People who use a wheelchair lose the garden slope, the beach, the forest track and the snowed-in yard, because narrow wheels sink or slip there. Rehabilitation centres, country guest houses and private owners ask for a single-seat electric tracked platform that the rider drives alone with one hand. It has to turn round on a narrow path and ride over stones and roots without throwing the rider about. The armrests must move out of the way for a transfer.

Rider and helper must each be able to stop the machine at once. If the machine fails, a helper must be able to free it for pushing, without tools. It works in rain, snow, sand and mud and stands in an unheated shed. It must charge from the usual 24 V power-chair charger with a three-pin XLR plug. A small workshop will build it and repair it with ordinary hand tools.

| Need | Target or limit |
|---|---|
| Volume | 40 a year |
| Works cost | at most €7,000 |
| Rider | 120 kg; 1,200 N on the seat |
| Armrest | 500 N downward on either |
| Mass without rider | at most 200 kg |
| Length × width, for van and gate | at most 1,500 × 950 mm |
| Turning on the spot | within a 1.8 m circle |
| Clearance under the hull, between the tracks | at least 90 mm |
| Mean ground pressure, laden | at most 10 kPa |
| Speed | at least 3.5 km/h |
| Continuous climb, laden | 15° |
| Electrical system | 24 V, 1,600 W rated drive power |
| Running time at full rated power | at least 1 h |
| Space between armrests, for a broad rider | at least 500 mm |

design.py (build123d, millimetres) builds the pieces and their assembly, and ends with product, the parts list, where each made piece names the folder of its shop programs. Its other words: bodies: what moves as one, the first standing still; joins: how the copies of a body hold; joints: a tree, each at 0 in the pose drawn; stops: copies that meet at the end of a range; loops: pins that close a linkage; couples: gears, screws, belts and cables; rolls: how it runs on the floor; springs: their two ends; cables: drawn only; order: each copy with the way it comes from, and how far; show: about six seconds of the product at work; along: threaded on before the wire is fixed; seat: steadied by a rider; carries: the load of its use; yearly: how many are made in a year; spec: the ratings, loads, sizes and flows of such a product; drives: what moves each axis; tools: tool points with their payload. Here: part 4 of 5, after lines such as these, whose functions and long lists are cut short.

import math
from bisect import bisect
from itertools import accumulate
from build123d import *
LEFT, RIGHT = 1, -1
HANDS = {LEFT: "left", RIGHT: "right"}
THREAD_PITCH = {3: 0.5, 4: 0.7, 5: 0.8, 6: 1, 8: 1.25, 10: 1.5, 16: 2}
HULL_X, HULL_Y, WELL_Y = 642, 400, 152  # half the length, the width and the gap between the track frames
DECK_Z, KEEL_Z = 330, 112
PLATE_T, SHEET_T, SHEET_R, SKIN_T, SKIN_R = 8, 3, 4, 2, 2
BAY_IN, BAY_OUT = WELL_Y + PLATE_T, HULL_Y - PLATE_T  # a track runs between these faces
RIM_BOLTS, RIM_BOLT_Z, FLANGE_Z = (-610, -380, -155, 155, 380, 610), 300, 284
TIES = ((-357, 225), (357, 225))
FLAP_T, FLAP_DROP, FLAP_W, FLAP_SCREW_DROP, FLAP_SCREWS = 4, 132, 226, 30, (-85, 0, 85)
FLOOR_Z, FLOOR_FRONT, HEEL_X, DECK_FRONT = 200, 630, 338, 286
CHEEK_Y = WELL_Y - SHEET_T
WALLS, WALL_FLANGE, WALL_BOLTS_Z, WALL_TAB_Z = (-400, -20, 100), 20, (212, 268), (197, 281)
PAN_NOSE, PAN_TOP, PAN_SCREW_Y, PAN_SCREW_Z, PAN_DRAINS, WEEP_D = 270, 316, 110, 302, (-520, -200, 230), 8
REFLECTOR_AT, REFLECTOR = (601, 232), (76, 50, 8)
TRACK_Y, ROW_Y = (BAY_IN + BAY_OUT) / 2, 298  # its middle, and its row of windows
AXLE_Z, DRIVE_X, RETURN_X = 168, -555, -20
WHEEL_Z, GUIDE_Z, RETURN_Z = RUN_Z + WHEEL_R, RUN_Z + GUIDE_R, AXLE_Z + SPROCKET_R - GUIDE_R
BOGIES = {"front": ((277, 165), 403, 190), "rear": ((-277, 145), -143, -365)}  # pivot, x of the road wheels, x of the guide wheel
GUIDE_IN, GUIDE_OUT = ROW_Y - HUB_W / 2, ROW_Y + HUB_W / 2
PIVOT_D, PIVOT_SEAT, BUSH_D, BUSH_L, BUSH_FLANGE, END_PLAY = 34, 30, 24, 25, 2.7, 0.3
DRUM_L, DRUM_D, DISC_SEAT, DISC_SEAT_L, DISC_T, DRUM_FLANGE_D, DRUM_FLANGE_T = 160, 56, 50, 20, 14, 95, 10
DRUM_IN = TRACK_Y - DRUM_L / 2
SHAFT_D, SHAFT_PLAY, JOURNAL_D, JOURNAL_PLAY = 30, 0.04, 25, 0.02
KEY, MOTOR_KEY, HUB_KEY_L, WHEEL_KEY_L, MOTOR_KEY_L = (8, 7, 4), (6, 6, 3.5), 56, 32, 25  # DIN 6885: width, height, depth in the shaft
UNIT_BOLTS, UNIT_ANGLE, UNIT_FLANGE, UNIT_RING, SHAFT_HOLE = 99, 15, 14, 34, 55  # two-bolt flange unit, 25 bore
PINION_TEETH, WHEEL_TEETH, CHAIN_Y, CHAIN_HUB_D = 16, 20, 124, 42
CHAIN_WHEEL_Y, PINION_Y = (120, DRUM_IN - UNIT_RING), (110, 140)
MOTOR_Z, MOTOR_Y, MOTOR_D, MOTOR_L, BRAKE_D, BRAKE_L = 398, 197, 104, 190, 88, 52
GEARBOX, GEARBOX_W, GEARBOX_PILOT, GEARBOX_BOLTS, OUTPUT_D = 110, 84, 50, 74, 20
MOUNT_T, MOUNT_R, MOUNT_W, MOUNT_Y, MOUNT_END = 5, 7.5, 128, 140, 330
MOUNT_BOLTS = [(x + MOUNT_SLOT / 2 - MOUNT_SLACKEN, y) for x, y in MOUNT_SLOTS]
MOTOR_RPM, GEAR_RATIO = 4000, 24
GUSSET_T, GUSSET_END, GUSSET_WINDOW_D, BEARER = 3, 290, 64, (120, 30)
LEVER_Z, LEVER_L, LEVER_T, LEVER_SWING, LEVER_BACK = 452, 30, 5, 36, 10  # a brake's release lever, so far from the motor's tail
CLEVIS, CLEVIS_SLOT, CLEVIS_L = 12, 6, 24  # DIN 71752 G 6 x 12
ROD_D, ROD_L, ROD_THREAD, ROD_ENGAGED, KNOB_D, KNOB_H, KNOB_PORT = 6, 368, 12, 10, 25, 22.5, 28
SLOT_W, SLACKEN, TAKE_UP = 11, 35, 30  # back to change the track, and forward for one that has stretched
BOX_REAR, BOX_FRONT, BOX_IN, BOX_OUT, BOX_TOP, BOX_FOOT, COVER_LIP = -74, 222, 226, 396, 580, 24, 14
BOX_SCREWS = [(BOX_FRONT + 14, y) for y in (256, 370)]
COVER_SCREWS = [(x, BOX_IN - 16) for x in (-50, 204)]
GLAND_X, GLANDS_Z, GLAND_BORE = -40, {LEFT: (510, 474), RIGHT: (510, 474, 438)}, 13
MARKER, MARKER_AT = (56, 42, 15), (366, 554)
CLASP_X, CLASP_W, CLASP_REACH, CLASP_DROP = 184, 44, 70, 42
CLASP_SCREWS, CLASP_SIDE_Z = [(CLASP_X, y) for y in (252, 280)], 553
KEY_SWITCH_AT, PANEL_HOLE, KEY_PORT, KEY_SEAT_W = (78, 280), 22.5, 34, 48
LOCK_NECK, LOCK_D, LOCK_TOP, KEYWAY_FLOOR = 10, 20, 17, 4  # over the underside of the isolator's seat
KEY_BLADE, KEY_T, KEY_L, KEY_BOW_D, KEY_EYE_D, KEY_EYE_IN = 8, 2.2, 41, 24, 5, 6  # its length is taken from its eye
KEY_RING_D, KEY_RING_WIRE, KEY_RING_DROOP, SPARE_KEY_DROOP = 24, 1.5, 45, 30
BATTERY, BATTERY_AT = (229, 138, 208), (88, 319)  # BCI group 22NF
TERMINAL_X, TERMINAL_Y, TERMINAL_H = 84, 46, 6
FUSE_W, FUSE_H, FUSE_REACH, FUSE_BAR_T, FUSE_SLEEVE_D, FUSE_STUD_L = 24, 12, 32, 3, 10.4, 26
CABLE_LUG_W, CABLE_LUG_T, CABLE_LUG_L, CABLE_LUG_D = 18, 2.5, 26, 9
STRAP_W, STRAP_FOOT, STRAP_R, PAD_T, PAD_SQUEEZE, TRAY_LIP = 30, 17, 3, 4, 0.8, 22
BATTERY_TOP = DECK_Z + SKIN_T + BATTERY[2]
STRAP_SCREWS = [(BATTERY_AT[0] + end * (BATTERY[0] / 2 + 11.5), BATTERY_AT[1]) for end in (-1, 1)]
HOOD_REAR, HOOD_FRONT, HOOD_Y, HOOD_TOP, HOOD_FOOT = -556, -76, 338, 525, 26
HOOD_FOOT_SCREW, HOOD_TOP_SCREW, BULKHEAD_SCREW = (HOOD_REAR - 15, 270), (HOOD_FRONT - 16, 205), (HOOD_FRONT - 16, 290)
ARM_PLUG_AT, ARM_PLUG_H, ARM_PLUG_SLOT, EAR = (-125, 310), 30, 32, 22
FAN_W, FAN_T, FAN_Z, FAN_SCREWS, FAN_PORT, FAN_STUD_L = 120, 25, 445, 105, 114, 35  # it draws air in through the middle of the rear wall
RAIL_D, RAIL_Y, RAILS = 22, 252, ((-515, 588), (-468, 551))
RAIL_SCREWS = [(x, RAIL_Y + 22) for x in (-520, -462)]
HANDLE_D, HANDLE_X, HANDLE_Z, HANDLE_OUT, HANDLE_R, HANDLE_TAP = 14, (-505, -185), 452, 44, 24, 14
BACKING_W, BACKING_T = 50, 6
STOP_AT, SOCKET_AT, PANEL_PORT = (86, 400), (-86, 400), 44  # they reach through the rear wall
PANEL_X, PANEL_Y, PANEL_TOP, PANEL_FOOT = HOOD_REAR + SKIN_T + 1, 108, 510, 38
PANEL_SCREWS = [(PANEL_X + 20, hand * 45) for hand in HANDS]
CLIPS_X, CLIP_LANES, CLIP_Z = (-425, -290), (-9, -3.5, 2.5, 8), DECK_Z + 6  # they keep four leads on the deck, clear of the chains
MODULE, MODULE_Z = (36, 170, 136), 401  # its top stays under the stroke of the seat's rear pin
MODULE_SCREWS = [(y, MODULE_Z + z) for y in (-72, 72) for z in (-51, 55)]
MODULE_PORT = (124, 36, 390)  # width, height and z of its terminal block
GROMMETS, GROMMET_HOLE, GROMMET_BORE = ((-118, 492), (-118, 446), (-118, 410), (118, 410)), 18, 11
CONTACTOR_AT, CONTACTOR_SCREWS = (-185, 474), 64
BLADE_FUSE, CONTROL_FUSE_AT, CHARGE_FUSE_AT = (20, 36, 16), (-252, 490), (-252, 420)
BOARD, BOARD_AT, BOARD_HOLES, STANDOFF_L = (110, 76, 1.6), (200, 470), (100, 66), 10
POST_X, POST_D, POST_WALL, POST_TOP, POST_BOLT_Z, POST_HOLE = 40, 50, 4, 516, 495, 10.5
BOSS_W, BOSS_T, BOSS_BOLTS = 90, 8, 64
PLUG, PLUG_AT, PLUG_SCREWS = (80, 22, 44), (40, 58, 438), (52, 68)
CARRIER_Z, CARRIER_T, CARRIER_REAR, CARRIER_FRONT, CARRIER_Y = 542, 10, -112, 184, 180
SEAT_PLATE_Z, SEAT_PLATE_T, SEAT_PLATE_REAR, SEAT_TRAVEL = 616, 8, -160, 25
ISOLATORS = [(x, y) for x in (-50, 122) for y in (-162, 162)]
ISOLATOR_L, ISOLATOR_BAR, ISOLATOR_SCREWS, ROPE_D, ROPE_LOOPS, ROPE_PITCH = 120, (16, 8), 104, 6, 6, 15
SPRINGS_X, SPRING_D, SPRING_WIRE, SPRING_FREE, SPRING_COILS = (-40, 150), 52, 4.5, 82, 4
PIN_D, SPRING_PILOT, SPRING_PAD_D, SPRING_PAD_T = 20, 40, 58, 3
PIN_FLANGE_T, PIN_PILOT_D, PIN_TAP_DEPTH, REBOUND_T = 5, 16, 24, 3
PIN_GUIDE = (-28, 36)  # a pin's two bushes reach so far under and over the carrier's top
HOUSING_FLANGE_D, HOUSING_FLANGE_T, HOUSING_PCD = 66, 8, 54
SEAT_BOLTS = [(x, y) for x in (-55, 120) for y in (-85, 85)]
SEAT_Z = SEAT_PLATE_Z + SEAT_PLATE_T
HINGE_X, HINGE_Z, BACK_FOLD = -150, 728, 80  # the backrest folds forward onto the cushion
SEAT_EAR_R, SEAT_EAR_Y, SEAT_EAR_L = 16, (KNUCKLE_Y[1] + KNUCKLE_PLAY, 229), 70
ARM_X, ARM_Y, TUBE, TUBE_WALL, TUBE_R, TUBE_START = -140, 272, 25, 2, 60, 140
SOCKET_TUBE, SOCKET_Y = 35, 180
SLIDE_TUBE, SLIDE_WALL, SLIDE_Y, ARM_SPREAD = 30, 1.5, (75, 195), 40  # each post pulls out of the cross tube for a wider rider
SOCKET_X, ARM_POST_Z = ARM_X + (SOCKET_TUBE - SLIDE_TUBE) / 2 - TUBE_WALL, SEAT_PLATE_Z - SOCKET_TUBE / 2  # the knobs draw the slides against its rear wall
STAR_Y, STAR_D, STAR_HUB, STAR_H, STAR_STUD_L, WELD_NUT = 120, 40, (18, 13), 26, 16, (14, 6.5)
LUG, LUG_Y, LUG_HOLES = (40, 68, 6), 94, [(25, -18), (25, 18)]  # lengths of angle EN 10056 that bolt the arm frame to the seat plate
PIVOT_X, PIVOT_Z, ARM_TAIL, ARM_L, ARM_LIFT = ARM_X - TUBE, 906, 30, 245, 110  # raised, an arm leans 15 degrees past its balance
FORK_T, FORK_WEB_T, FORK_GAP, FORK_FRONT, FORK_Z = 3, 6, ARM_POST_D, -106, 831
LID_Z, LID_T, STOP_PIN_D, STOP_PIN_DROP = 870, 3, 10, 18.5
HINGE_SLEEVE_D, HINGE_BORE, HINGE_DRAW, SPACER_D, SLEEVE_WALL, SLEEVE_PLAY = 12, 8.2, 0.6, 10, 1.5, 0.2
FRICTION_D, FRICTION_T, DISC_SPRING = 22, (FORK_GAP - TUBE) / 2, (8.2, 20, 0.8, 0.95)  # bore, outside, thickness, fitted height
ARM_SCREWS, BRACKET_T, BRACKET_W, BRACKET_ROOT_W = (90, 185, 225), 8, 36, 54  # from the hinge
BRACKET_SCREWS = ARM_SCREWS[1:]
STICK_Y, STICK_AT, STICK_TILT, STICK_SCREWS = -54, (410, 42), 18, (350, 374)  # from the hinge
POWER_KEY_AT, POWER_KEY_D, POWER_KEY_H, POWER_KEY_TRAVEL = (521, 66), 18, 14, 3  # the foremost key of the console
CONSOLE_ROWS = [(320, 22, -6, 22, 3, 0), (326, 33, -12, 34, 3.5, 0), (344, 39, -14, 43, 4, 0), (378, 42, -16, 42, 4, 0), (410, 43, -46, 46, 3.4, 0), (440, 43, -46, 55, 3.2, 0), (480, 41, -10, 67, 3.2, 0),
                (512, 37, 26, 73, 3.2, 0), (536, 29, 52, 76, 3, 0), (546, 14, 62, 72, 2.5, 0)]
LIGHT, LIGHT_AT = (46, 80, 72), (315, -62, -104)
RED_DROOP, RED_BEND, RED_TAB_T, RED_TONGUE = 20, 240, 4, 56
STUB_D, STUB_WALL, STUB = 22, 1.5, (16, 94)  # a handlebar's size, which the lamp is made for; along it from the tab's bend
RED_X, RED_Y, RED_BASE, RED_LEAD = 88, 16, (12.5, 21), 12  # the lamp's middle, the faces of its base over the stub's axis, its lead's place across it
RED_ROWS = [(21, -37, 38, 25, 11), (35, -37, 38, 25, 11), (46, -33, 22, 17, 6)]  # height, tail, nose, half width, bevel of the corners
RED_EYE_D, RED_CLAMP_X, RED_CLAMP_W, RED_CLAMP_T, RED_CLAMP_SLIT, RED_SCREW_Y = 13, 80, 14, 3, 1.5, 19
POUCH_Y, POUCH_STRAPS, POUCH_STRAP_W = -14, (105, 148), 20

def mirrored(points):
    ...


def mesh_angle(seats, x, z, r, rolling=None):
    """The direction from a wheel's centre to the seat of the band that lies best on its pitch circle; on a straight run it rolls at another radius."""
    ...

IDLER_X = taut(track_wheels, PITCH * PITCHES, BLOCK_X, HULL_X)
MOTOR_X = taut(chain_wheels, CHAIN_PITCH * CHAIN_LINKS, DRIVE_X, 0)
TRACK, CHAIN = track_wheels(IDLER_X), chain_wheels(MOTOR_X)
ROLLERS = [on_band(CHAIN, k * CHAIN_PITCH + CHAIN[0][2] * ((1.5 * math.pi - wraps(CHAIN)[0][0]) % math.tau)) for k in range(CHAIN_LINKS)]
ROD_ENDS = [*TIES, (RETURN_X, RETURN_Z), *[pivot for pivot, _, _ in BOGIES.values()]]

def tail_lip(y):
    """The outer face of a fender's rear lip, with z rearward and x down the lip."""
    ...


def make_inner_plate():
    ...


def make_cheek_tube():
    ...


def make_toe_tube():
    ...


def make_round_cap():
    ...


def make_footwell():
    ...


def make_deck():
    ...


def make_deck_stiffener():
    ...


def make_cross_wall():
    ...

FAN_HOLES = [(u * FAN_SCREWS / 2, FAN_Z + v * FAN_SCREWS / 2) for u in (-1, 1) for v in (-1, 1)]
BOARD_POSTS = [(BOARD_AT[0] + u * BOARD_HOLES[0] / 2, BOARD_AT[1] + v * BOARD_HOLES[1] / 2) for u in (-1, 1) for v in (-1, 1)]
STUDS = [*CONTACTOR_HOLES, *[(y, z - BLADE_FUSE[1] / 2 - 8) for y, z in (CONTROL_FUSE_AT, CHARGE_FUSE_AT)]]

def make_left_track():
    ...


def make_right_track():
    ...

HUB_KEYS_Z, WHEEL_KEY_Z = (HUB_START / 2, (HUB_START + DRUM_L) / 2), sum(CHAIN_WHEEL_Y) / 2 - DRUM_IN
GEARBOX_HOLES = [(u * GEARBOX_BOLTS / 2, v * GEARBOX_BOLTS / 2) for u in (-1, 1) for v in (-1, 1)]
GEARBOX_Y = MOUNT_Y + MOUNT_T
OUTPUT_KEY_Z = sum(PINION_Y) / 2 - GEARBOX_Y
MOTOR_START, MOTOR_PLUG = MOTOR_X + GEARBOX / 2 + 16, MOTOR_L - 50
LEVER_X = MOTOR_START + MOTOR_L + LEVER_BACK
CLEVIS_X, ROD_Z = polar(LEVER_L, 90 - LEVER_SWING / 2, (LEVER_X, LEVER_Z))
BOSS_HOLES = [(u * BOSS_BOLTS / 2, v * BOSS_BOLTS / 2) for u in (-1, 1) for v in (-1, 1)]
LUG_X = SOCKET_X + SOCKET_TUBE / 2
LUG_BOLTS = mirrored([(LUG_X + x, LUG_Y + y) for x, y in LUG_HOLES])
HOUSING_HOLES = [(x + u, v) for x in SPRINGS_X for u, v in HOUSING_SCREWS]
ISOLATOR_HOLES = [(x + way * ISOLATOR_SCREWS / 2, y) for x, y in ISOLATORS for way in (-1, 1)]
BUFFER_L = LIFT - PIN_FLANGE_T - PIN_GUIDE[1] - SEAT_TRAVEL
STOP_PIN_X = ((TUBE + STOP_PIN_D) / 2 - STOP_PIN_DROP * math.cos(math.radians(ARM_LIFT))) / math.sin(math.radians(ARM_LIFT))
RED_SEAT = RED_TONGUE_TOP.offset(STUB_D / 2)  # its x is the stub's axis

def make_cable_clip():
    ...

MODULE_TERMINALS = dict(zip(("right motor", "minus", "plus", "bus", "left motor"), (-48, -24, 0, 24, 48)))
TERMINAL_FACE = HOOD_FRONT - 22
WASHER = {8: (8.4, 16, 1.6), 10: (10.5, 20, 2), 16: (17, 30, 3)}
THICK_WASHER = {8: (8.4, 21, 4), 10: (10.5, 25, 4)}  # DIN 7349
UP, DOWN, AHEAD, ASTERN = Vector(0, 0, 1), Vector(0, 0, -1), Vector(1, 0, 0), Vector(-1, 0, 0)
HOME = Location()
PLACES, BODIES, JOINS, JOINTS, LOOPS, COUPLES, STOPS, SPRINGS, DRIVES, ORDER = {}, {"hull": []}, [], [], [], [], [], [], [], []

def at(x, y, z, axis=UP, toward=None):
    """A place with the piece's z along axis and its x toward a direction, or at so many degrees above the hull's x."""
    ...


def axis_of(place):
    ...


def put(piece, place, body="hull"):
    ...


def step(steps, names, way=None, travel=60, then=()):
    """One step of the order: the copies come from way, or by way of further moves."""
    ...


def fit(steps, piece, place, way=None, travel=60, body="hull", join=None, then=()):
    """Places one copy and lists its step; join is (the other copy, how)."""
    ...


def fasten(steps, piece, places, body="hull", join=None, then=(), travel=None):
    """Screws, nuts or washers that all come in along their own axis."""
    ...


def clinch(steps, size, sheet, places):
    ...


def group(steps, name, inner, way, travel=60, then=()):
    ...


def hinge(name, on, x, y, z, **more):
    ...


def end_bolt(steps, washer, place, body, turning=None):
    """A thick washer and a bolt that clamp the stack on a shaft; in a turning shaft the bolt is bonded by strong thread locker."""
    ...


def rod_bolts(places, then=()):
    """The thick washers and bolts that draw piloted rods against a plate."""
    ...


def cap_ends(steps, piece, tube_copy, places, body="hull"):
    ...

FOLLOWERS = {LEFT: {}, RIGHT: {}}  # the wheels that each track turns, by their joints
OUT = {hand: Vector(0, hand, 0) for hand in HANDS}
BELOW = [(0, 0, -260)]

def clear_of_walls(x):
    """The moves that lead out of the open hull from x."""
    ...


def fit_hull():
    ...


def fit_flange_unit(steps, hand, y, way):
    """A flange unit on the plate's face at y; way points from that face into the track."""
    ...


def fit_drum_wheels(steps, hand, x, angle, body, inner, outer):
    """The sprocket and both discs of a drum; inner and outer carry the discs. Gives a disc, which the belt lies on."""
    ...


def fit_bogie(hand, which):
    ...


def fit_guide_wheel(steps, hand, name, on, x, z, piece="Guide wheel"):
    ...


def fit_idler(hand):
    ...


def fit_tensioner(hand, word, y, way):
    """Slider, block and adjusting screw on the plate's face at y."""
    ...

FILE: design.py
def fit_track_frame(hand):
    word, out, steps = HANDS[hand], OUT[hand], []
    body = f"{word} track"
    hinge(body, "hull", DRIVE_X, hand * TRACK_Y, AXLE_Z)
    fit_flange_unit(ORDER, hand, BAY_IN, out)
    shaft_place = at(DRIVE_X, hand * DRUM_IN, AXLE_Z, out, 270)
    key_at = lambda d, z: shaft_place * at(d / 2 - KEY[2], 0, z, AHEAD, UP)
    shaft = fit(steps, "Drive shaft", shaft_place, body=body)
    for z in HUB_KEYS_Z:
        fit(steps, "Hub key", key_at(SHAFT_D, z), DOWN, 20, body)
    hub = fit(steps, "Drive hub", shaft_place, out, 140, body)
    sleeve = fit(steps, "Drive sleeve", shaft_place, -out, 170, body)
    disc = fit_drum_wheels(steps, hand, DRIVE_X, 270, body, sleeve, hub)
    group(ORDER, f"{word} drive shaft", steps, out, 250)
    fit(ORDER, "Chain wheel key", key_at(JOURNAL_D, WHEEL_KEY_Z), DOWN, 10, body, then=[tuple(-out * 20), *BELOW])
    chain_wheel_copy = fit(ORDER, "Chain wheel", at(DRIVE_X, hand * CHAIN_Y, AXLE_Z, out, 270), -out, 50, body, then=BELOW)
    end_bolt(ORDER, "Hub washer", at(DRIVE_X, hand * CHAIN_WHEEL_Y[0], AXLE_Z, -out), body, shaft)

    steps = []
    fit(steps, "Return axle", at(RETURN_X, hand * BAY_IN, RETURN_Z, out))
    fit_guide_wheel(steps, hand, f"{word} return wheel", "hull", RETURN_X, RETURN_Z)
    fit(steps, "Return sleeve", at(RETURN_X, hand * GUIDE_OUT, RETURN_Z, out), out, 90)
    group(ORDER, f"{word} return axle", steps, out, 250)
    rod_bolts([at(RETURN_X, hand * WELL_Y, RETURN_Z, -out)], clear_of_walls(RETURN_X))
    for x, z in TIES:
        fit(ORDER, "Tie rod", at(x, hand * BAY_IN, z, out), out, 250)
        rod_bolts([at(x, hand * (CHEEK_Y if x > HEEL_X else WELL_Y), z, -out)])
    for which in BOGIES:
        fit_bogie(hand, which)
    fit_idler(hand)
    _, inner_free = fit_tensioner(hand, "inner", WELL_Y, -out)

    # The belt is bought endless with its clips crimped on, and is worked over the wheels from the side with the idler backed off.
    track, clips = put(f"{word.title()} track", Pos(0, hand * TRACK_Y, 0)), put("Track clips", Pos(0, hand * ROW_Y, 0))
    ORDER.append({"put": [track, clips], "in_place": "wound"})
    for joint, wheel in FOLLOWERS[hand].items():
        COUPLES.append({"follows": joint, "drive": body, "between": [wheel, disc], "belt": track})

    steps = []
    plate = fit(steps, "Outer plate", Pos(0, hand * (HULL_Y - PLATE_T / 2), 0))
    fit_flange_unit(steps, hand, BAY_OUT, -out)
    fit(steps, "Reflector", at(REFLECTOR_AT[0], hand * HULL_Y, REFLECTOR_AT[1], out), out, 20, join=(plate, "glue"))
    group(ORDER, f"{word} outer plate", steps, out)
    fasten(ORDER, "Bolt M8x20", [at(x, hand * HULL_Y, RIM_BOLT_Z, out) for x in RIM_BOLTS])
    rod_bolts([at(x, hand * HULL_Y, z, out) for x, z in ROD_ENDS])
    end_bolt(ORDER, "Hub washer", at(DRIVE_X, hand * (DRUM_IN + DRUM_L + UNIT_RING), AXLE_Z, out), body, shaft)
    slider, outer_free = fit_tensioner(hand, "outer", HULL_Y, out)
    JOINTS.append({"name": f"{word} tensioner", "type": "slide", "on": "hull", "moves": f"{word} tensioner", "at": [IDLER_X, hand * TRACK_Y, AXLE_Z], "axis": [1, 0, 0], "range": [-SLACKEN, TAKE_UP],
                   "after": {**inner_free, **outer_free}, "holds_by": [slider, plate]})

    lip = tail_lip(hand * TRACK_Y)
    fit(ORDER, "Mud flap", lip.location, lip.z_dir, 30)
    fit(ORDER, "Flap strip", lip.location * Pos(FLAP_SCREW_DROP, 0, FLAP_T), lip.z_dir, 30)
    fasten(ORDER, "Bolt M6x16", [lip.location * Pos(FLAP_SCREW_DROP, y, FLAP_T + SHEET_T) for y in FLAP_SCREWS])
    return chain_wheel_copy


GUSSET_X = MOTOR_X - (MOUNT_W - GUSSET_T) / 2


def fit_release(steps, hand, lever, brake):
    """The freewheel: a knob behind the hood pulls the brake's lever over centre, and pushes it back."""
    lever_body, body, y, out = f"{HANDS[hand]} brake lever", f"{HANDS[hand]} release", hand * MOTOR_Y, OUT[hand]
    pin, start = at(CLEVIS_X, y, ROD_Z, ASTERN), CLEVIS_L - ROD_ENGAGED
    fit(steps, "Clevis", pin, ASTERN, 20, body)
    fasten(steps, "Bolt M6x20", [at(CLEVIS_X, y + hand * CLEVIS / 2, ROD_Z, out)], body)
    fasten(steps, "Lock nut M6", [at(CLEVIS_X, y - hand * CLEVIS / 2, ROD_Z, -out)], body)
    fit(steps, "Release rod", pin * Pos(0, 0, start), ASTERN, ROD_L, body)
    fit(steps, "Release knob", pin * Pos(0, 0, start + ROD_L - ROD_ENGAGED), ASTERN, 20, body)
    hinge(lever_body, "hull", LEVER_X, y, LEVER_Z, range=[-LEVER_SWING, 0], holds_by=[lever, brake])
    hinge(body, lever_body, CLEVIS_X, y, ROD_Z)
    LOOPS.append({"between": [body, "hull"], "type": "slot", "at": [GUSSET_X, y, ROD_Z], "axis": [0, 1, 0], "along": [1, 0, 0]})


def fit_gearmotor(hand, chain_wheel_copy):
    word, out, steps = HANDS[hand], OUT[hand], []
    body, angle = f"{word} motor output", mesh_angle(ROLLERS, *CHAIN[1])
    hinge(body, "hull", MOTOR_X, hand * CHAIN_Y, MOTOR_Z)
    shaft_place = at(MOTOR_X, hand * GEARBOX_Y, MOTOR_Z, out, angle)
    gearbox, shaft = put("Gearbox", at(MOTOR_X, hand * GEARBOX_Y, MOTOR_Z, out)), put("Output shaft", shaft_place, body)
    motor, brake = (put(piece, at(x, hand * MOTOR_Y, MOTOR_Z, AHEAD)) for piece, x in (("Motor", MOTOR_START), ("Brake", MOTOR_START + MOTOR_L)))
    lever = put("Brake lever", at(LEVER_X, hand * MOTOR_Y, LEVER_Z, out, 90 - LEVER_SWING / 2), f"{word} brake lever")
    step(steps, [gearbox, shaft, motor, brake, lever])
    inner = []
    bracket = fit(inner, "Motor bracket", at(MOTOR_X, 0, 0, UP, AHEAD * hand))
    fit(inner, "Motor gusset", at(GUSSET_X, 0, 0, UP, AHEAD * hand), ASTERN, 20, join=(bracket, "weld"))  # MIG fillets
    group(steps, f"{word} motor bracket", inner, -out, 200)
    fit_release(steps, hand, lever, brake)
    fasten(steps, "Bolt M8x20", [at(MOTOR_X + u, hand * MOUNT_Y, MOTOR_Z + v, -out) for u, v in GEARBOX_HOLES])
    key_place = shaft_place * at(OUTPUT_D / 2 - MOTOR_KEY[2], 0, OUTPUT_KEY_Z, AHEAD, UP)
    fit(steps, "Pinion key", key_place, axis_of(key_place), 10, body, then=[tuple(-out * 40)])
    pinion = fit(steps, "Pinion", at(MOTOR_X, hand * CHAIN_Y, MOTOR_Z, out, angle), -out, 40, body)
    end_bolt(steps, "Hub washer", at(MOTOR_X, hand * PINION_Y[0], MOTOR_Z, -out), body, shaft)
    group(ORDER, f"{word} gearmotor", steps, UP)
    fasten(ORDER, "Washer M8", [at(MOTOR_X + x, hand * y, DECK_Z + MOUNT_T) for x, y in MOUNT_BOLTS])
    fasten(ORDER, "Bolt M8x20", [at(MOTOR_X + x, hand * y, DECK_Z + MOUNT_T + WASHER[8][2]) for x, y in MOUNT_BOLTS])
    chain = put("Chain", Pos(0, hand * CHAIN_Y, 0))
    ORDER.append({"put": [chain], "in_place": "wound"})  # closed by its connecting link
    COUPLES.append({"follows": body, "drive": f"{word} track", "between": [pinion, chain_wheel_copy], "belt": chain})
    # 800 W at 4000 rpm is 1.9 N m; through 24:1 at 85% and 16:20 at 97% it gives 47 N m, and for 10 s 120 N m at 105 A.
    DRIVES.append({"joint": f"{word} track", "by": [gearbox, shaft], "rated": 47, "peak": 120, "speed": 6 * MOTOR_RPM / GEAR_RATIO * PINION_TEETH / WHEEL_TEETH, "brake": True})


def fit_gland(steps, place, piece="Gland"):
    """A gland or plug on the outer face of a 2 mm wall, with its nut inside."""
    fit(steps, piece, place, axis_of(place), 20)
    fasten(steps, "Gland nut", [place * at(0, 0, -SKIN_T, DOWN)])


def fit_panel_unit(steps, piece, place, wall, moving=None, body=None):
    """A unit whose neck passes out through a wall from its inner face at place."""
    names = [put(piece, place)]
    step(steps, names, -axis_of(place), 22)
    fasten(steps, "Panel nut", [place * Pos(0, 0, wall)])
    if moving:
        names.append(fit(steps, moving, place, axis_of(place), 30, body))
    return names


def fit_terminals(hand):
    """The fuse on its holder at a battery's front terminal, and the link's lug at the rear one; the box is still off."""
    x, y, z = BATTERY_AT[0], hand * (BATTERY_AT[1] + TERMINAL_Y), BATTERY_TOP + TERMINAL_H
    holder = Pos(x + TERMINAL_X - FUSE_REACH, y, z)
    step(ORDER, [put(piece, holder) for piece in ("Fuse bar", "Stud insulator", "Fuse stud")], UP)
    fit(ORDER, "Fuse", holder * Pos(0, 0, FUSE_BAR_T), UP)
    fit(ORDER, "Cable lug", holder * at(0, 0, FUSE_BAR_T + FUSE_H, UP, -OUT[hand]), UP)
    nut = holder * Pos(0, 0, FUSE_BAR_T + FUSE_H + CABLE_LUG_T)
    fit(ORDER, "Stud cap", nut, UP, 20, join=(*fasten(ORDER, "Nut M8", [nut]), "press"))
    fit(ORDER, "Cable lug", at(x - TERMINAL_X, y, z, UP, ASTERN), UP)
    for head in (Pos(x + TERMINAL_X, y, z + FUSE_BAR_T), Pos(x - TERMINAL_X, y, z + CABLE_LUG_T)):
        fit(ORDER, "Terminal cap", head, UP, 20, join=(*fasten(ORDER, "Bolt M8x16", [head]), "press"))


def fit_battery_box(hand):
    word, out, (x, y) = HANDS[hand], OUT[hand], BATTERY_AT
    turned = lambda z: at(x, hand * y, z, UP, AHEAD * hand)
    fit(ORDER, "Battery tray", turned(DECK_Z), UP)
    fit(ORDER, "Battery", turned(DECK_Z + SKIN_T), UP)
    steps = []
    strap = fit(steps, "Battery strap", turned(DECK_Z + SKIN_T))
    fit(steps, "Battery pad", turned(BATTERY_TOP - PAD_SQUEEZE), DOWN, 230, join=(strap, "glue"))
    group(ORDER, f"{word} strap", steps, UP, 230)
    fasten(ORDER, "Cap screw M5x10", [at(u, hand * v, DECK_Z + 2 * SKIN_T) for u, v in STRAP_SCREWS])
    steps, key_x, key_y = [], KEY_SWITCH_AT[0], hand * KEY_SWITCH_AT[1]
    cover = fit(steps, f"{word.title()} box cover", HOME)
    clinch(steps, 6, cover, [at(CLASP_X, hand * BOX_IN, CLASP_SIDE_Z, out)])
    for z in GLANDS_Z[hand]:
        fit_gland(steps, at(GLAND_X, hand * (BOX_IN - SKIN_T), z, -out))
    lock = at(key_x, key_y, BOX_TOP - 2 * SKIN_T, UP, out)
    switch, lock_barrel = put("Isolator switch", Pos(lock.position)), put("Lock barrel", lock, f"{word} key")
    step(steps, [switch, lock_barrel], DOWN, LOCK_TOP + 5)
    fasten(steps, "Panel nut", [lock * Pos(0, 0, SKIN_T)], travel=LOCK_TOP + 5)
    JOINTS.append({"name": f"{word} key", "type": "hinge", "on": "hull", "moves": f"{word} key", "at": [key_x, key_y, BOX_TOP], "axis": [0, 0, 1], "range": [0, 90], "holds_by": [lock_barrel, switch]})
    group(ORDER, f"{word} box cover", steps, UP, 260)
    fasten(ORDER, "Bolt M6x12", [at(u, hand * v, DECK_Z + SKIN_T) for u, v in COVER_SCREWS])
    fit_terminals(hand)
    steps = []
    box = fit(steps, f"{word.title()} box", HOME)
    clinch(steps, 6, box, [at(u, hand * v, BOX_TOP - SKIN_T, DOWN) for u, v in CLASP_SCREWS])
    marker = at(BOX_FRONT, hand * MARKER_AT[0], MARKER_AT[1], AHEAD, out)
    step(steps, [put("Marker lamp", marker), put("Marker lens", marker)], AHEAD, 20)
    fasten(steps, "Marker nut", [marker * at(0, 0, -SKIN_T, DOWN)])
    group(ORDER, f"{word} box", steps, UP, 55, [tuple(out * 200)])
    fasten(ORDER, "Bolt M6x12", [at(u, hand * v, DECK_Z + SKIN_T) for u, v in BOX_SCREWS])
    fit(ORDER, "Clasp", at(CLASP_X, 0, 0, UP, AHEAD * hand), UP)
    fasten(ORDER, "Bolt M6x12", [at(u, hand * v, BOX_TOP + SHEET_T) for u, v in CLASP_SCREWS])
    fasten(ORDER, "Bolt M6x12", [at(CLASP_X, hand * (BOX_IN - SKIN_T - SHEET_T), CLASP_SIDE_Z, -out)])
    eye = lock * Pos(0, 0, KEYWAY_FLOOR + KEY_L)
    hoop = eye * Rot(0, KEY_RING_DROOP, 0) * Pos(KEY_RING_D / 2, 0, 0)
    spare = hoop * Pos(KEY_RING_D / 2, 0, 0) * Rot(0, SPARE_KEY_DROOP - KEY_RING_DROOP - 90, 0)
    key_ring, *keys = (put(piece, place, f"{word} key") for piece, place in (("Key ring", hoop), ("Isolator key", eye), ("Isolator key", spare)))
    step(ORDER, [key_ring, *keys], UP, 30)
    JOINS.extend([key_ring, key, "linked"] for key in keys)


BOARD_X = HOOD_FRONT - STANDOFF_L


def fit_bulkhead():
    steps, inside = [], HOOD_FRONT - SKIN_T
    astern = lambda x, y, z: at(x, y, z, ASTERN, OUT[RIGHT])
    bulkhead = fit(steps, "Bulkhead", HOME)
    clinch(steps, 6, bulkhead, [at(x, y, HOOD_TOP - 2 * SKIN_T, DOWN) for x, y in mirrored([HOOD_TOP_SCREW])])
    names = [put(piece, astern(HOOD_FRONT, y, z)) for piece, points in (("Standoff", BOARD_POSTS), ("Stud", STUDS)) for y, z in points]
    step(steps, names, AHEAD, 15)
    JOINS.extend([name, bulkhead, "press"] for name in names)
    names = [put("Grommet", astern(HOOD_FRONT, y, z)) for y, z in GROMMETS]
    step(steps, names, ASTERN, 15)
    JOINS.extend([name, bulkhead, "snap"] for name in names)
    fit(steps, "Power module", Pos(HOOD_FRONT, 0, MODULE_Z), AHEAD)
    fasten(steps, "Cap screw M5x12", [astern(inside, y, z) for y, z in MODULE_SCREWS])
    fit(steps, "Contactor", astern(inside, *CONTACTOR_AT), ASTERN)
    fit(steps, "Control fuse", astern(inside, *CONTROL_FUSE_AT), ASTERN)
    fit(steps, "Charge fuse", astern(inside, *CHARGE_FUSE_AT), ASTERN)
    fasten(steps, "Lock nut M5", [astern(inside - 3, y, z) for y, z in STUDS])
    for x, y in mirrored([ARM_PLUG_AT]):
        fit_gland(steps, at(x, y, HOOD_TOP - SKIN_T), "Arm plug")
    fit(steps, "Interface board", astern(BOARD_X, *BOARD_AT), ASTERN)
    fasten(steps, "Cap screw M3x6", [astern(BOARD_X - BOARD[2], y, z) for y, z in BOARD_POSTS])
    group(ORDER, "bulkhead", steps, UP, 220)
    fasten(ORDER, "Bolt M6x12", [at(x, y, DECK_Z + SKIN_T) for x, y in mirrored([BULKHEAD_SCREW])])


def fit_switch_panel():
    steps, inside = [], PANEL_X + SHEET_T
    panel = fit(steps, "Switch panel", HOME)
    studs = [put("Fan stud", at(PANEL_X, y, z, AHEAD)) for y, z in FAN_HOLES]
    step(steps, studs, ASTERN, FAN_STUD_L + 5)
    JOINS.extend([stud, panel, "press"] for stud in studs)
    switch, button = fit_panel_unit(steps, "Stop switch", at(inside, *STOP_AT, ASTERN), SHEET_T, "Stop button", "stop")
    JOINTS.append({"name": "stop", "type": "slide", "on": "hull", "moves": "stop", "at": [inside, *STOP_AT], "axis": [1, 0, 0], "range": [0, 4], "holds_by": [button, switch]})
    fit_panel_unit(steps, "Charging socket", at(inside, *SOCKET_AT, ASTERN), SHEET_T)
    group(ORDER, "switch panel", steps, UP)
    fasten(ORDER, "Bolt M6x12", [at(x, y, DECK_Z + SHEET_T) for x, y in PANEL_SCREWS])
    fit(ORDER, "Fan", at(inside, 0, FAN_Z, AHEAD), AHEAD, FAN_STUD_L, then=[(0, 0, 150)])
    fasten(ORDER, "Lock nut M4", [at(inside + FAN_T, y, z, AHEAD) for y, z in FAN_HOLES])


def fit_hood():
    steps, inside = [], HOOD_Y - SKIN_T
    hood = fit(steps, "Hood", HOME)
    clinch(steps, 6, hood, [at(x, y, HOOD_TOP - SKIN_T, DOWN) for x, y in mirrored(RAIL_SCREWS)])
    rail = []
    fit(rail, "Left rail bracket", HOME)
    for piece, (x, z) in zip(("Upper rail", "Lower rail"), RAILS):
        fit(rail, piece, at(x, 0, z, OUT[LEFT]), OUT[RIGHT])
    fit(rail, "Right rail bracket", HOME, OUT[RIGHT])
    for hand in HANDS:
        fasten(rail, "Bolt M8x20", [at(x, hand * (RAIL_Y + SHEET_T), z, OUT[hand]) for x, z in RAILS])
    group(steps, "rail", rail, UP)
    fasten(steps, "Bolt M6x12", [at(x, y, HOOD_TOP + SHEET_T) for x, y in mirrored(RAIL_SCREWS)])
    fit(steps, "Handle", at(HANDLE_X[0], HOOD_Y, HANDLE_Z, OUT[LEFT]), OUT[LEFT])
    fit(steps, "Handle backing", at(sum(HANDLE_X) / 2, inside, HANDLE_Z, OUT[RIGHT]), OUT[RIGHT])
    fasten(steps, "Bolt M6x20", [at(x, inside - BACKING_T, HANDLE_Z, OUT[RIGHT]) for x in HANDLE_X])
    group(ORDER, "hood", steps, ASTERN, HOOD_FRONT - HOOD_REAR + 40)
    fasten(ORDER, "Bolt M6x12", [at(x, y, DECK_Z + SKIN_T) for x, y in mirrored([HOOD_FOOT_SCREW])])
    fasten(ORDER, "Bolt M6x12", [at(x, y, HOOD_TOP) for x, y in mirrored([HOOD_TOP_SCREW])])


def fit_seat():
    steps, inner, under = [], [], CARRIER_Z - CARRIER_T
    fit(steps, "Carrier", Pos(0, 0, CARRIER_Z))
    boss = fit(inner, "Boss", Pos(POST_X, 0, under - BOSS_T))
    fit(inner, "Spigot", Pos(POST_X, 0, POST_TOP), DOWN, join=(boss, "weld"))  # MIG fillet of 5 under the boss
    group(steps, "spigot", inner, DOWN)
    fasten(steps, "Bolt M8x30", [at(POST_X + x, y, CARRIER_Z) for x, y in BOSS_HOLES])
    fasten(steps, "Lock nut M8", [at(POST_X + x, y, under - BOSS_T, DOWN) for x, y in BOSS_HOLES])
    for k, x in enumerate(SPRINGS_X, 1):
        inner = []
        housing = fit(inner, "Pin housing", Pos(x, 0, CARRIER_Z))
        bushes = [fit(inner, "Pivot bush", at(x, 0, CARRIER_Z + z - way.Z * BUSH_FLANGE, way), way, 30, join=(housing, "press")) for z, way in zip(PIN_GUIDE, (DOWN, UP))]
        group(steps, f"pin housing {k}", inner, DOWN)
        fit(steps, "Spring pad", Pos(x, 0, CARRIER_Z), UP)
    fasten(steps, "Cap screw M6x16", [at(x, y, under - HOUSING_FLANGE_T, DOWN) for x, y in HOUSING_HOLES])
    for x, y in ISOLATORS:
        rope, t = put("Isolator rope", Pos(x, y, CARRIER_Z)), ISOLATOR_BAR[1]
        step(steps, [put("Isolator bar", Pos(x, y, CARRIER_Z)), rope, put("Isolator bar", Pos(x, y, SEAT_PLATE_Z - t), "seat")], UP)
        SPRINGS.append({"copy": rope, "from": ["hull", [x, y, CARRIER_Z + t]], "to": ["seat", [x, y, SEAT_PLATE_Z - t]]})
    fasten(steps, "Bolt M6x20", [at(x, y, under, DOWN) for x, y in ISOLATOR_HOLES])
    for x in SPRINGS_X:
        foot = [x, 0, CARRIER_Z + SPRING_PAD_T]
        SPRINGS.append({"copy": fit(steps, "Seat spring", Pos(*foot), UP), "from": ["hull", foot], "to": ["seat", [x, 0, SEAT_PLATE_Z]]})
    inner = []
    fit(inner, "Seat plate", Pos(0, 0, SEAT_PLATE_Z), body="seat")
    socket, pin_end = fit_arm_frame(inner), CARRIER_Z + PIN_GUIDE[0] - REBOUND_T
    for x in SPRINGS_X:
        pin = fit(inner, "Guide pin", Pos(x, 0, pin_end), DOWN, body="seat")
        fasten(inner, "Thick washer M10", [at(x, 0, SEAT_Z)], "seat")
        fasten(inner, "Bolt M10x25", [at(x, 0, SEAT_Z + THICK_WASHER[10][2])], "seat")
        buffer = fit(inner, "Buffer", Pos(x, 0, SEAT_PLATE_Z - PIN_FLANGE_T - BUFFER_L), DOWN, 110, "seat", (pin, "press"))
    group(steps, "seat plate", inner, UP, 110)
    for x in SPRINGS_X:  # each pin's upper stop also keeps its lower bush in the housing
        washer = fit(steps, "Rebound washer", Pos(x, 0, pin_end), DOWN, 20, "seat")
        end_bolt(steps, "Hub washer", at(x, 0, pin_end, DOWN), "seat")
    fasten(steps, "Bolt M6x16", [at(x, y, SEAT_Z) for x, y in ISOLATOR_HOLES], "seat")
    # The two pins take its pitch and roll in guides 64 long: a rider on a slope of 20 degrees tilts it by half a degree, and it still slides.
    JOINTS.append({"name": "seat", "type": "slide", "on": "hull", "moves": "seat", "at": [POST_X, 0, SEAT_PLATE_Z], "axis": [0, 0, 1], "range": [-SEAT_TRAVEL, 0], "holds_by": "load"})
    STOPS.extend([{"joint": "seat", "at": 0, "between": [washer, bushes[0]]}, {"joint": "seat", "at": -SEAT_TRAVEL, "between": [buffer, bushes[1]]}])
    cushion, back = put("Cushion", HOME, "seat"), put("Backrest", HOME, "backrest")
    step(steps, [cushion, back, *[put("Backrest pivot", at(HINGE_X, hand * SEAT_EAR_Y[1], HINGE_Z, out), "seat") for hand, out in OUT.items()]], UP, 100)
    hinge("backrest", "seat", HINGE_X, 0, HINGE_Z, range=[0, BACK_FOLD], holds_by="hand")  # its weight keeps it against either stop
    STOPS.extend({"joint": "backrest", "at": angle, "between": [back, cushion]} for angle in (0, BACK_FOLD))
    fasten(steps, "Bolt M8x25", [at(x, y, SEAT_PLATE_Z, DOWN) for x, y in SEAT_BOLTS], "seat", travel=110)
    for hand in HANDS:
        fit_arm_post(steps, hand, socket)
    group(ORDER, "seat", steps, UP, 130)
    fasten(ORDER, "Bolt M10x65", [at(POST_X, -POST_D / 2, POST_BOLT_Z, OUT[RIGHT])])
    fasten(ORDER, "Lock nut M10", [at(POST_X, POST_D / 2, POST_BOLT_Z, OUT[LEFT])], travel=30)


def fit_arm_frame(outer):
    """The cross tube, MIG welded to each lug along its upper and its lower corner; the upper seam is ground flush."""
    frame, under = [], SEAT_PLATE_Z - LUG[2]
    socket = fit(frame, "Socket tube", at(SOCKET_X, 0, ARM_POST_Z, UP, OUT[LEFT]), body="seat")
    for hand in HANDS:
        fit(frame, "Arm lug", at(LUG_X, hand * LUG_Y, SEAT_PLATE_Z, DOWN, AHEAD), AHEAD, 30, "seat", (socket, "weld"))
    group(outer, "arm frame", frame, DOWN, 20)
    fasten(outer, "Bolt M8x25", [at(x, y, SEAT_Z) for x, y in LUG_BOLTS], "seat")
    fasten(outer, "Lock nut M8", [at(x, y, under, DOWN) for x, y in LUG_BOLTS], "seat")
    return socket


def fit_arm_post(outer, hand, socket):
    """One MIG weldment: slide, post and fork. It goes into the cross tube with its arm on, and a star knob clamps it through a slot."""
    body, screw, out, pivot, steps = f"{HANDS[hand]} post", f"{HANDS[hand]} knob", OUT[hand], Pos(PIVOT_X, hand * ARM_Y, PIVOT_Z), []
    slide = fit(steps, "Arm slide", at(ARM_X, 0, ARM_POST_Z, UP * hand, out), body=body)
    fit(steps, "Weld nut", at(ARM_X - SLIDE_TUBE / 2 + SLIDE_WALL, hand * STAR_Y, ARM_POST_Z, AHEAD), -out, 60, body, (slide, "weld"))
    post = fit(steps, "Arm post", at(ARM_X, hand * TUBE_START, ARM_POST_Z, UP, out), out, 60, body, (slide, "weld"))
    fit(steps, "Post lid", Pos(ARM_X, hand * ARM_Y, LID_Z), UP, 30, body, (post, "weld"))
    cheeks = [fit(steps, "Fork cheek", pivot * Pos(0, way.Y * (FORK_GAP + FORK_T) / 2, 0), way, 30, body, (post, "weld")) for way in OUT.values()]
    stops = [fit(steps, "Fork web", at(FORK_FRONT - 4, hand * ARM_Y, FORK_Z, ASTERN, UP), AHEAD, 30, body), fit(steps, "Stop pin", pivot * at(STOP_PIN_X, 0, -STOP_PIN_DROP, out), out, 40, body)]
    JOINS.extend([stop, cheek, "weld"] for stop in stops for cheek in cheeks)
    fit_arm(steps, hand, *stops)
    group(outer, body, steps, out, SOCKET_Y - SLIDE_Y[0] + 5)
    face = at(SOCKET_X - SOCKET_TUBE / 2, hand * STAR_Y, ARM_POST_Z, ASTERN)
    washer = fit(outer, "Washer M8", face, ASTERN, 20, body)
    knob = fit(outer, "Star knob", face * Pos(0, 0, WASHER[8][2]), ASTERN, 20, screw)
    JOINTS.append({"name": body, "type": "slide", "on": "seat", "moves": body, "at": [ARM_X, hand * STAR_Y, ARM_POST_Z], "axis": list(out), "range": [0, ARM_SPREAD], "after": {screw: 180}, "holds_by": [slide, socket]})
    JOINTS.append({"name": screw, "type": "screw", "on": body, "moves": screw, "at": list(face.position), "axis": list(ASTERN), "pitch": THREAD_PITCH[8], "range": [0, 360], "holds_by": [knob, washer]})

def fit_arm(outer, hand, web, pin):
    body, post, out, pivot = f"{HANDS[hand]} arm", f"{HANDS[hand]} post", OUT[hand], Pos(PIVOT_X, hand * ARM_Y, PIVOT_Z)
    steps, under = [], -TUBE / 2 - BRACKET_T
    beneath = lambda x, y, z: pivot * at(x, y, z, DOWN)
    arm = fit(steps, "Arm", pivot, body=body)
    cap_ends(steps, "Square cap", arm, [pivot * at(-ARM_TAIL, 0, 0, ASTERN), pivot * at(ARM_L, 0, 0, AHEAD)], body)
    fit(steps, "Hinge sleeve", pivot * at(0, -hand * (FORK_GAP - HINGE_DRAW) / 2, 0, out), out, 30, post)
    washers = [fasten(steps, "Friction washer", [pivot * at(0, way.Y * TUBE / 2, 0, way)], post)[0] for way in (out, -out)]
    fasten(steps, "Arm spacer", [beneath(x, 0, TUBE / 2 - TUBE_WALL) for x in ARM_SCREWS], body, travel=TUBE)
    fit(steps, "Arm pad", pivot, UP, body=body)
    fasten(steps, "Cap screw M6x35", [beneath(ARM_SCREWS[0], 0, -TUBE / 2)], body)
    if hand == LEFT:
        on_stub, inner = pivot * RED_SEAT.location, []
        tab = fit(inner, "Lamp bracket", pivot, body=body)
        stub = fit(inner, "Lamp stub", on_stub * at(STUB[0], 0, 0, AHEAD), RED_SEAT.z_dir, 30, body, (tab, "weld"))  # a MIG fillet each side
        cap_ends(inner, "Stub plug", stub, [on_stub * at(STUB[0], 0, 0, ASTERN), on_stub * at(STUB[1], 0, 0, AHEAD)], body)
        group(steps, "lamp bracket", inner, DOWN)
        fasten(steps, "Cap screw M6x40", [beneath(x, 0, -TUBE / 2 - RED_TAB_T) for x in BRACKET_SCREWS], body)
        foot, lens = (put(piece, on_stub, body) for piece in ("Red lamp foot", "Red lamp"))
        step(steps, [foot, lens], RED_SEAT.x_dir, 60)
        JOINS.extend([[foot, stub, "clamp"], [lens, foot, "glue"]])  # bought with its lens sealed on
        fasten(steps, "Cap screw M5x16", [on_stub * at(RED_CLAMP_X, RED_SCREW_Y, -6, DOWN)], body)
    else:
        fit(steps, "Console bracket", pivot, DOWN, body=body)
        fasten(steps, "Cap screw M6x45", [beneath(x, 0, under) for x in BRACKET_SCREWS], body)
        console, stick = put("Joystick console", pivot * Pos(0, STICK_Y, 0), body), put("Joystick", pivot * Pos(STICK_AT[0], STICK_Y, STICK_AT[1]), "stick")
        key_at = pivot * Pos(POWER_KEY_AT[0], STICK_Y, POWER_KEY_AT[1])
        key = put("Power key", key_at, "power key")
        step(steps, [console, stick, key], AHEAD, 120)
        JOINTS.append({"name": "power key", "type": "slide", "on": body, "moves": "power key", "at": list(key_at.position), "axis": [0, 0, 1], "range": [-POWER_KEY_TRAVEL, 0], "holds_by": [key, console]})
        JOINTS.append({"name": "stick", "type": "ball", "on": body, "moves": "stick", "at": [PIVOT_X + STICK_AT[0], STICK_Y - ARM_Y, PIVOT_Z + STICK_AT[1]], "axis": [0, 0, 1],
                       "range": [-STICK_TILT, STICK_TILT], "holds_by": [stick, console]})
        light = [put("Work light", pivot, body), put("Work light lens", pivot * Pos(LIGHT_AT[0] + LIGHT[0] / 2, *LIGHT_AT[1:]), body)]
        step(steps, light, DOWN)
        JOINS.append([*light, "glue"])  # bought with its lens sealed in
        fasten(steps, "Cap screw M5x20", [beneath(x, STICK_Y, under - SHEET_T) for x in STICK_SCREWS], body)
        straps = [put("Pouch strap", pivot * Pos(x, 0, 0), body) for x in POUCH_STRAPS]
        steps.append({"put": [*straps, put("Pouch", pivot, body)], "in_place": "tied"})
        JOINS.extend([strap, arm, "tie"] for strap in straps)  # hook-and-loop straps
    group(outer, body, steps, UP, 40, [tuple(out * 150)])
    half = FORK_GAP / 2 + FORK_T
    fasten(outer, "Bolt M8x45", [pivot * at(0, hand * half, 0, out)], post)
    for piece, rise in (("Disc spring", 0), ("Lock nut M8", DISC_SPRING[3])):
        fasten(outer, piece, [pivot * at(0, -hand * (half + rise), 0, -out)], post)
    # The disc spring's 750 N on two nylon washers hold 3 N m; the raised right arm needs 2 on a slope of 30 degrees.
    JOINTS.append({"name": body, "type": "hinge", "on": post, "moves": body, "at": [PIVOT_X, hand * ARM_Y, PIVOT_Z], "axis": [0, -1, 0], "range": [0, ARM_LIFT], "holds_by": [washers[0], arm]})
    STOPS.extend([{"joint": body, "at": 0, "between": [arm, web]}, {"joint": body, "at": ARM_LIFT, "between": [arm, pin]}])


def lay_out():
    fit_hull()
    for hand in HANDS:
        fit_gearmotor(hand, fit_track_frame(hand))
    fit(ORDER, "Belly pan", HOME, Vector(PAN_NOSE - HEEL_X, 0, KEEL_Z - FLOOR_Z).normalized(), 130)
    fasten(ORDER, "Bolt M6x12", [at(x, y, KEEL_Z - SHEET_T, DOWN) for x, y in mirrored([(x, PAN_SCREW_Y) for x in WALLS])])
    fasten(ORDER, "Bolt M6x12", [at(-HULL_X - SHEET_T, hand * PAN_SCREW_Y, PAN_SCREW_Z, ASTERN) for hand in HANDS])
    fit_bulkhead()
    fit_switch_panel()
    for hand in HANDS:
        fit_battery_box(hand)
    fit(ORDER, "Battery plug", Pos(*PLUG_AT), OUT[LEFT])
    fasten(ORDER, "Cap screw M4x30", [at(x, PLUG_AT[1] + PLUG[1] / 2, PLUG_AT[2], OUT[LEFT]) for x in PLUG_SCREWS])
    fasten(ORDER, "Lock nut M4", [at(x, PLUG_AT[1] - PLUG[1] / 2 - SHEET_T, PLUG_AT[2], OUT[RIGHT]) for x in PLUG_SCREWS], travel=6, then=[(0, 0, 40)])
    fit_hood()
    fit_seat()


lay_out()


def copies(piece, shape):
    return [place * shape for place in PLACES[piece]]


# ---------------------------------------------------------------- wiring

# Supply rails
#   25.6 V, 82 A at rated load, 16 mm2: two like 12.8 V batteries in series, one turned end for end; the hull carries no current.
#     The power module limits the battery's current to 100 A, and to 210 A for 10 s; batteries, fuses, isolators and plug bear that for 30 s.
#     The right one's front terminal is the plus, the left one's the minus; each goes through a 150 A fuse on an insulated stud, and a key isolator.
#     The link between the rear terminals and the minus pass through the red plug.
#   25.6 V, 3 A: the interface board, from the battery side of the contactor, through a 7.5 A fuse beside it for the lead and its own of 5 A.
#     All of it then passes the console's power key, so that a chair that is switched off draws nothing.
#   25.6 V switched: the contactor feeds the power module. Its coil takes 0.25 A through the power key and the stop button in series, with no electronics between:
#     the rider at the console or a helper behind cuts both drives, and the brakes close.
#   12 V, 2 A: the board's step-down converter, for the lamps.
#   Charging, 12 A: the socket's plus goes through a 15 A fuse to the battery side of the contactor, so that a flat pack charges with key and stop off;
#     its minus and inhibit go to the module's bus plug.
# Loads and inputs
#   Left and right motor, 41 A rated and 105 A peak: one 120 A channel of the power module each; two leads of 10 mm2. Brushed, so no encoders.
#   Left and right brake, 0.5 A, in series with its lever's switch: a monitored brake output of the module each, in the motor's plug.
#     Two more cores of that lead bring the motor's thermal switch, at which the module cuts its current back.
#   Fan, 0.4 A: the board, whenever the power key is on; two cores of AWG 22, as its plug takes. Its 120 m3/h carry off the drives' 740 W of loss with a rise of 18 K.
#   Work light, red lamp and both markers: the board's lamp transistor, switched by the module; two cores of 0.75 mm2 each.
#   Joystick: the module's bus plug, four cores; two more lead its power key to the board.
#   Stop button and contactor coil: the board, two cores of AWG 22 each, as their plugs take.
# Each arm's leads pass through one keyed plug, so that the seat comes off with two plugs and one bolt.
# Lugs other than the batteries', and the ties that bundle the leads every 150, are not drawn
CABLES = []
BEND_RATIO, POWER_D, MOTOR_LEAD_D, LEAD_D, WIRE_D = 3.5, 8, 6, 4, 3
RED, DARK = "red rubber", "black rubber"
FUSE_FACE = HOOD_FRONT - SKIN_T - BLADE_FUSE[2]
PLUG_PITCH, PLUG_ROW = 18, 29
BOARD_PLUGS = {name: (PLUG_PITCH * (2 - k), v * PLUG_ROW) for v, row in ((1, ("supply", "contactor", "work light", "power key", "red lamp")), (-1, ("left marker", "right marker", "module", "fan", "stop")))
               for k, name in enumerate(row)}


def cable(d, finish, *way):
    """A cable through corners, which are rounded; a name among them says which body carries those that follow."""
    body, corners = "hull", []
    for item in way:
        if isinstance(item, str):
            body = item
        else:
            corners.append((body, Vector(item)))
    legs = [(b - a).normalized() for (_, a), (_, b) in zip(corners, corners[1:])]
    points, r = [(*corners[0], legs[0])], BEND_RATIO * d
    for (body, corner), before, after in zip(corners[1:], legs, legs[1:]):
        half = math.radians(before.get_angle(after)) / 2
        reach = max(r * math.tan(half), d)
        points.append((body, corner - before * reach, before))
        if half > 0.4:
            points.append((body, corner + (after - before).normalized() * r * (1 / math.cos(half) - 1), (before + after).normalized()))
        points.append((body, corner + after * reach, after))
    points.append((*corners[-1], legs[-1]))
    kept = [p for p, following in zip(points, points[1:]) if (following[1] - p[1]).length > 3] + points[-1:]
    CABLES.append({"d": d, "finish": finish, "through": [[body, [round(v, 2) for v in spot], [round(v, 3) for v in heading]] for body, spot, heading in kept]})


def to_board(name, lane, shift=0):
    """The last two corners of a lead that comes along the bulkhead, lane behind the board."""
    u, v = BOARD_PLUGS[name]
    return [(BOARD_X - x, BOARD_AT[0] - u + shift, BOARD_AT[1] + v) for x in (lane, BOARD[2])]


def to_module(name, lane, dy=0, dz=0):
    return [(TERMINAL_FACE - x, MODULE_TERMINALS[name] + dy, MODULE_PORT[2] + dz) for x in (lane, 0)]


def from_box(hand, row, inside, outside, dz=0):
    """Two corners in line with a gland of a battery box, so far each side of its cover."""
    return [(GLAND_X, hand * (BOX_IN + y), GLANDS_Z[hand][row] + dz) for y in (inside, -outside)]


def by_grommet(k, ahead, behind):
    return [(HOOD_FRONT + x, *GROMMETS[k]) for x in (ahead, -behind)]


def wire_power():
    (x, y), (key_x, key_y), stud_z, lug_z = BATTERY_AT, KEY_SWITCH_AT, BOX_TOP - 2 * SKIN_T - 16, BATTERY_TOP + TERMINAL_H + CABLE_LUG_D / 2
    fused, link, holder_x = {}, {}, x + TERMINAL_X - FUSE_REACH
    for hand in HANDS:
        post_y = hand * (y + TERMINAL_Y)
        cable(POWER_D, RED if hand == RIGHT else DARK, (holder_x, post_y - hand * CABLE_LUG_L, lug_z + FUSE_BAR_T + FUSE_H), (holder_x, hand * key_y, stud_z), (key_x + 30, hand * key_y, stud_z))
        fused[hand] = [(key_x - 30, hand * key_y, stud_z), (GLAND_X, hand * (key_y + 10), stud_z), *from_box(hand, 0, 46, 60)]
        link[hand] = [(x - TERMINAL_X - CABLE_LUG_L, post_y, lug_z), (GLAND_X - 18, post_y, lug_z), *from_box(hand, 1, 86, 60, 2 * (hand == LEFT))]
    (plug_x, plug_y, plug_z), deep = PLUG_AT, PLUG[0] / 2 - 6
    pole = lambda along, up: (plug_x + along, plug_y, plug_z + 11 * up)
    cable(POWER_D, DARK, *fused[LEFT], pole(-68, 1), pole(-deep, 1))
    cable(POWER_D, DARK, *link[LEFT], pole(-68, -1), pole(-deep, -1))
    cable(POWER_D, DARK, *link[RIGHT], (126, -66, 440), pole(86, -1), pole(deep, -1))
    cable(POWER_D, DARK, pole(deep, 1), pole(70, 1), (110, -52, 449), *by_grommet(1, 50, 54), (-130, MODULE_TERMINALS["minus"], 457), *to_module("minus", 32, dz=4))
    stud_x, (contactor_y, contactor_z) = HOOD_FRONT - SKIN_T - 46, CONTACTOR_AT
    cable(POWER_D, DARK, *fused[RIGHT], *by_grommet(0, 36, 48), (stud_x, contactor_y + 4, contactor_z + 16))
    cable(POWER_D, RED, (stud_x - 4, contactor_y, contactor_z - 16), (-160, contactor_y, contactor_z - 16), (-160, MODULE_TERMINALS["plus"], contactor_z - 16), *to_module("plus", 56, dz=4))
    (fuse_y, fuse_z), fuse_x = CONTROL_FUSE_AT, FUSE_FACE
    cable(WIRE_D, RED, (stud_x, contactor_y - 4, contactor_z + 16), (stud_x, fuse_y, fuse_z - 6), (fuse_x, fuse_y, fuse_z - 6))
    cable(WIRE_D, RED, (fuse_x, fuse_y, fuse_z + 10), (stud_x, fuse_y, fuse_z + 10), (stud_x, contactor_y - 20, 511), (stud_x, 100, 511), *to_board("supply", 38, 2))
    cable(LEAD_D, RED, (stud_x + 4, contactor_y - 3, contactor_z + 13), (stud_x + 4, CHARGE_FUSE_AT[0], CHARGE_FUSE_AT[1] + 10), (fuse_x, CHARGE_FUSE_AT[0], CHARGE_FUSE_AT[1] + 10))
    cable(WIRE_D, DARK, *to_module("minus", 16, dz=-10)[::-1], (-114, 0, 360), (-104, 100, 360), (-104, 100, 492), *to_board("supply", 31, -2))
    cable(LEAD_D, DARK, (-100, contactor_y + 24, 470), (-100, -80, 470), (-131, -40, 499), *to_board("contactor", 45))


def wire_drives():
    box_x, box_z = MOTOR_START + MOTOR_PLUG - 2, MOTOR_Z + MOTOR_D / 2 + 10
    brake_x, brake_z = MOTOR_START + MOTOR_L + 34, MOTOR_Z + BRAKE_D / 2 + 12
    for hand, word in HANDS.items():
        for way, finish in ((1, RED), (-1, DARK)):
            cable(MOTOR_LEAD_D, finish, (box_x + 8 * way, hand * (MOTOR_Y - 18), box_z), (box_x + 8 * way, hand * 138, box_z), *to_module(f"{word} motor", 142 - 10 * way, dz=7 * way))
        cable(LEAD_D, DARK, (brake_x, hand * MOTOR_Y, brake_z), (brake_x, hand * MOTOR_Y, brake_z + 18), (brake_x, hand * 130, brake_z + 18), *to_module(f"{word} motor", 70, 6 * hand))
    cable(5, DARK, *to_module("bus", 36, 6)[::-1], (-134, 34, 441), *to_board("module", 48))
    panel = PANEL_X + SHEET_T
    clipped = lambda lane: [(x, CLIP_LANES[lane], CLIP_Z) for x in (CLIPS_X[0] - 25, CLIPS_X[1] + 25)]
    (socket_y, socket_z), (fuse_y, fuse_z), fan_lead = SOCKET_AT, CHARGE_FUSE_AT, (30, FAN_Z - FAN_W / 2 + 4)
    cable(LEAD_D, RED, *[(panel + x, socket_y - 7, socket_z) for x in (26, 82)], *clipped(0), (-150, -150, CLIP_Z), (-126, fuse_y, CLIP_Z + 10), (-126, fuse_y, fuse_z - 6), (FUSE_FACE, fuse_y, fuse_z - 6))
    cable(6, DARK, (panel + 26, *SOCKET_AT), (panel + 52, *SOCKET_AT), *clipped(1), *to_module("bus", 70, -4, -9))
    cable(LEAD_D, DARK, *[(panel + FAN_T + x, *fan_lead) for x in (0, 20)], *clipped(2), (-190, 90, CLIP_Z), (-143, 120, 441), *to_board("fan", 57))
    cable(5, DARK, (panel + 42, *STOP_AT), (panel + 62, *STOP_AT), *clipped(3), (-190, 112, CLIP_Z), (-152, 140, 425), *to_board("stop", 66))


def wire_lamps():
    marker_y, marker_z = MARKER_AT
    # a marker's lead hangs in a loop beside the battery, so that its box can be set down on the fender
    behind = lambda hand: [(BOX_FRONT - 6, hand * marker_y, marker_z), *[(x, hand * y, z) for x, y, z in ((192, marker_y, marker_z), (192, 240, marker_z), (160, 240, 370), (GLAND_X, 240, 370), (GLAND_X, 286, 385))]]
    cable(LEAD_D, DARK, *behind(LEFT), *from_box(LEFT, 1, 60, 40, -4.2), *by_grommet(3, 26, 42), *to_board("left marker", 32))
    cable(6, DARK, *behind(RIGHT), *from_box(RIGHT, 2, 60, 50), *by_grommet(2, 30, 32), (-108, -70, 425), (-108, 70, 425), (-126, 120, 441), *to_board("right marker", 40))

    def down_the_arm(d, hand, start, z, x, loop, inner_d, low, *onward):
        """From start on an arm, round its hinge at loop behind it, and down its post to the plug; then on from under the plug. z and x keep two leads apart."""
        on_arm = lambda u, v, w: (PIVOT_X + u, hand * (ARM_Y + v), PIVOT_Z + w)
        plug = lambda w: (ARM_PLUG_AT[0] + x, hand * ARM_PLUG_AT[1], HOOD_TOP - SKIN_T + w)
        cable(d, DARK, f"{HANDS[hand]} arm", *[on_arm(*p) for p in start], on_arm(225, 21, z), on_arm(90, 21, z), on_arm(45, 28, z), on_arm(2 * x - loop, 28, z),
              f"{HANDS[hand]} post", on_arm(2 * x - 0.8 * loop, 26, -58), (ARM_X + 1.5 * x, hand * (ARM_Y + 20), 790), (ARM_X + 1.5 * x, hand * (ARM_Y + 18), 690), "hull", plug(ARM_PLUG_H + 22), plug(ARM_PLUG_H))
        cable(inner_d, DARK, plug(-12), plug(-low), *onward)

    down_the_arm(7, RIGHT, [(CONSOLE_ROWS[0][0], -STICK_Y, 6), (285, -STICK_Y, 6)], 3, -2.8, 6, 7, 45, (-225, -275, 478), (-235, -225, 500), (-235, -100, 500), (-200, 20, 455), *to_module("bus", 92, -4, 8))
    under_plug = lambda drop: (ARM_PLUG_AT[0] - 1, -ARM_PLUG_AT[1] - 7, HOOD_TOP - SKIN_T - drop)
    cable(LEAD_D, DARK, under_plug(12), under_plug(62), (-150, -270, 455), (-147, -232, 499), (-147, -100, 499), *to_board("power key", 61))
    down_the_arm(5, RIGHT, [(LIGHT_AT[0] - LIGHT[0] / 2, 57, -85), (268, 57, -85), (262, 56, -8)], -6, 3.7, 6, 5, 32, (-138, -240, 497), *to_board("work light", 52))
    tail = [tuple(RED_SEAT.from_local_coords((RED_X + RED_ROWS[0][1] - x, RED_Y + RED_LEAD + y, sum(RED_BASE) / 2))) for x, y in ((0, 0), (24, 8))]
    down_the_arm(8, LEFT, tail, 0, 0, 48, LEAD_D, 32, *to_board("red lamp", 39))


wire_power()
wire_drives()
wire_lamps()

if __name__ == "__main__":
    assembly = Compound(children=[
        *copies("Left track", make_left_track()),  # Left track
        *copies("Right track", make_right_track()),  # Right track
        *copies("Inner plate", make_inner_plate()),  # Inner plate
        *copies("Cross wall", make_cross_wall()),  # Cross wall
        *copies("Deck", make_deck()),  # Deck
        *copies("Deck stiffener", make_deck_stiffener()),  # Deck stiffener
        *copies("Cable clip", make_cable_clip()),  # Cable clip
        *copies("Footwell", make_footwell()),  # Footwell
        *copies("Toe tube", make_toe_tube()),  # Toe tube
        *copies("Cheek tube", make_cheek_tube()),  # Cheek tube
        *copies("Round cap", make_round_cap()),  # Round cap
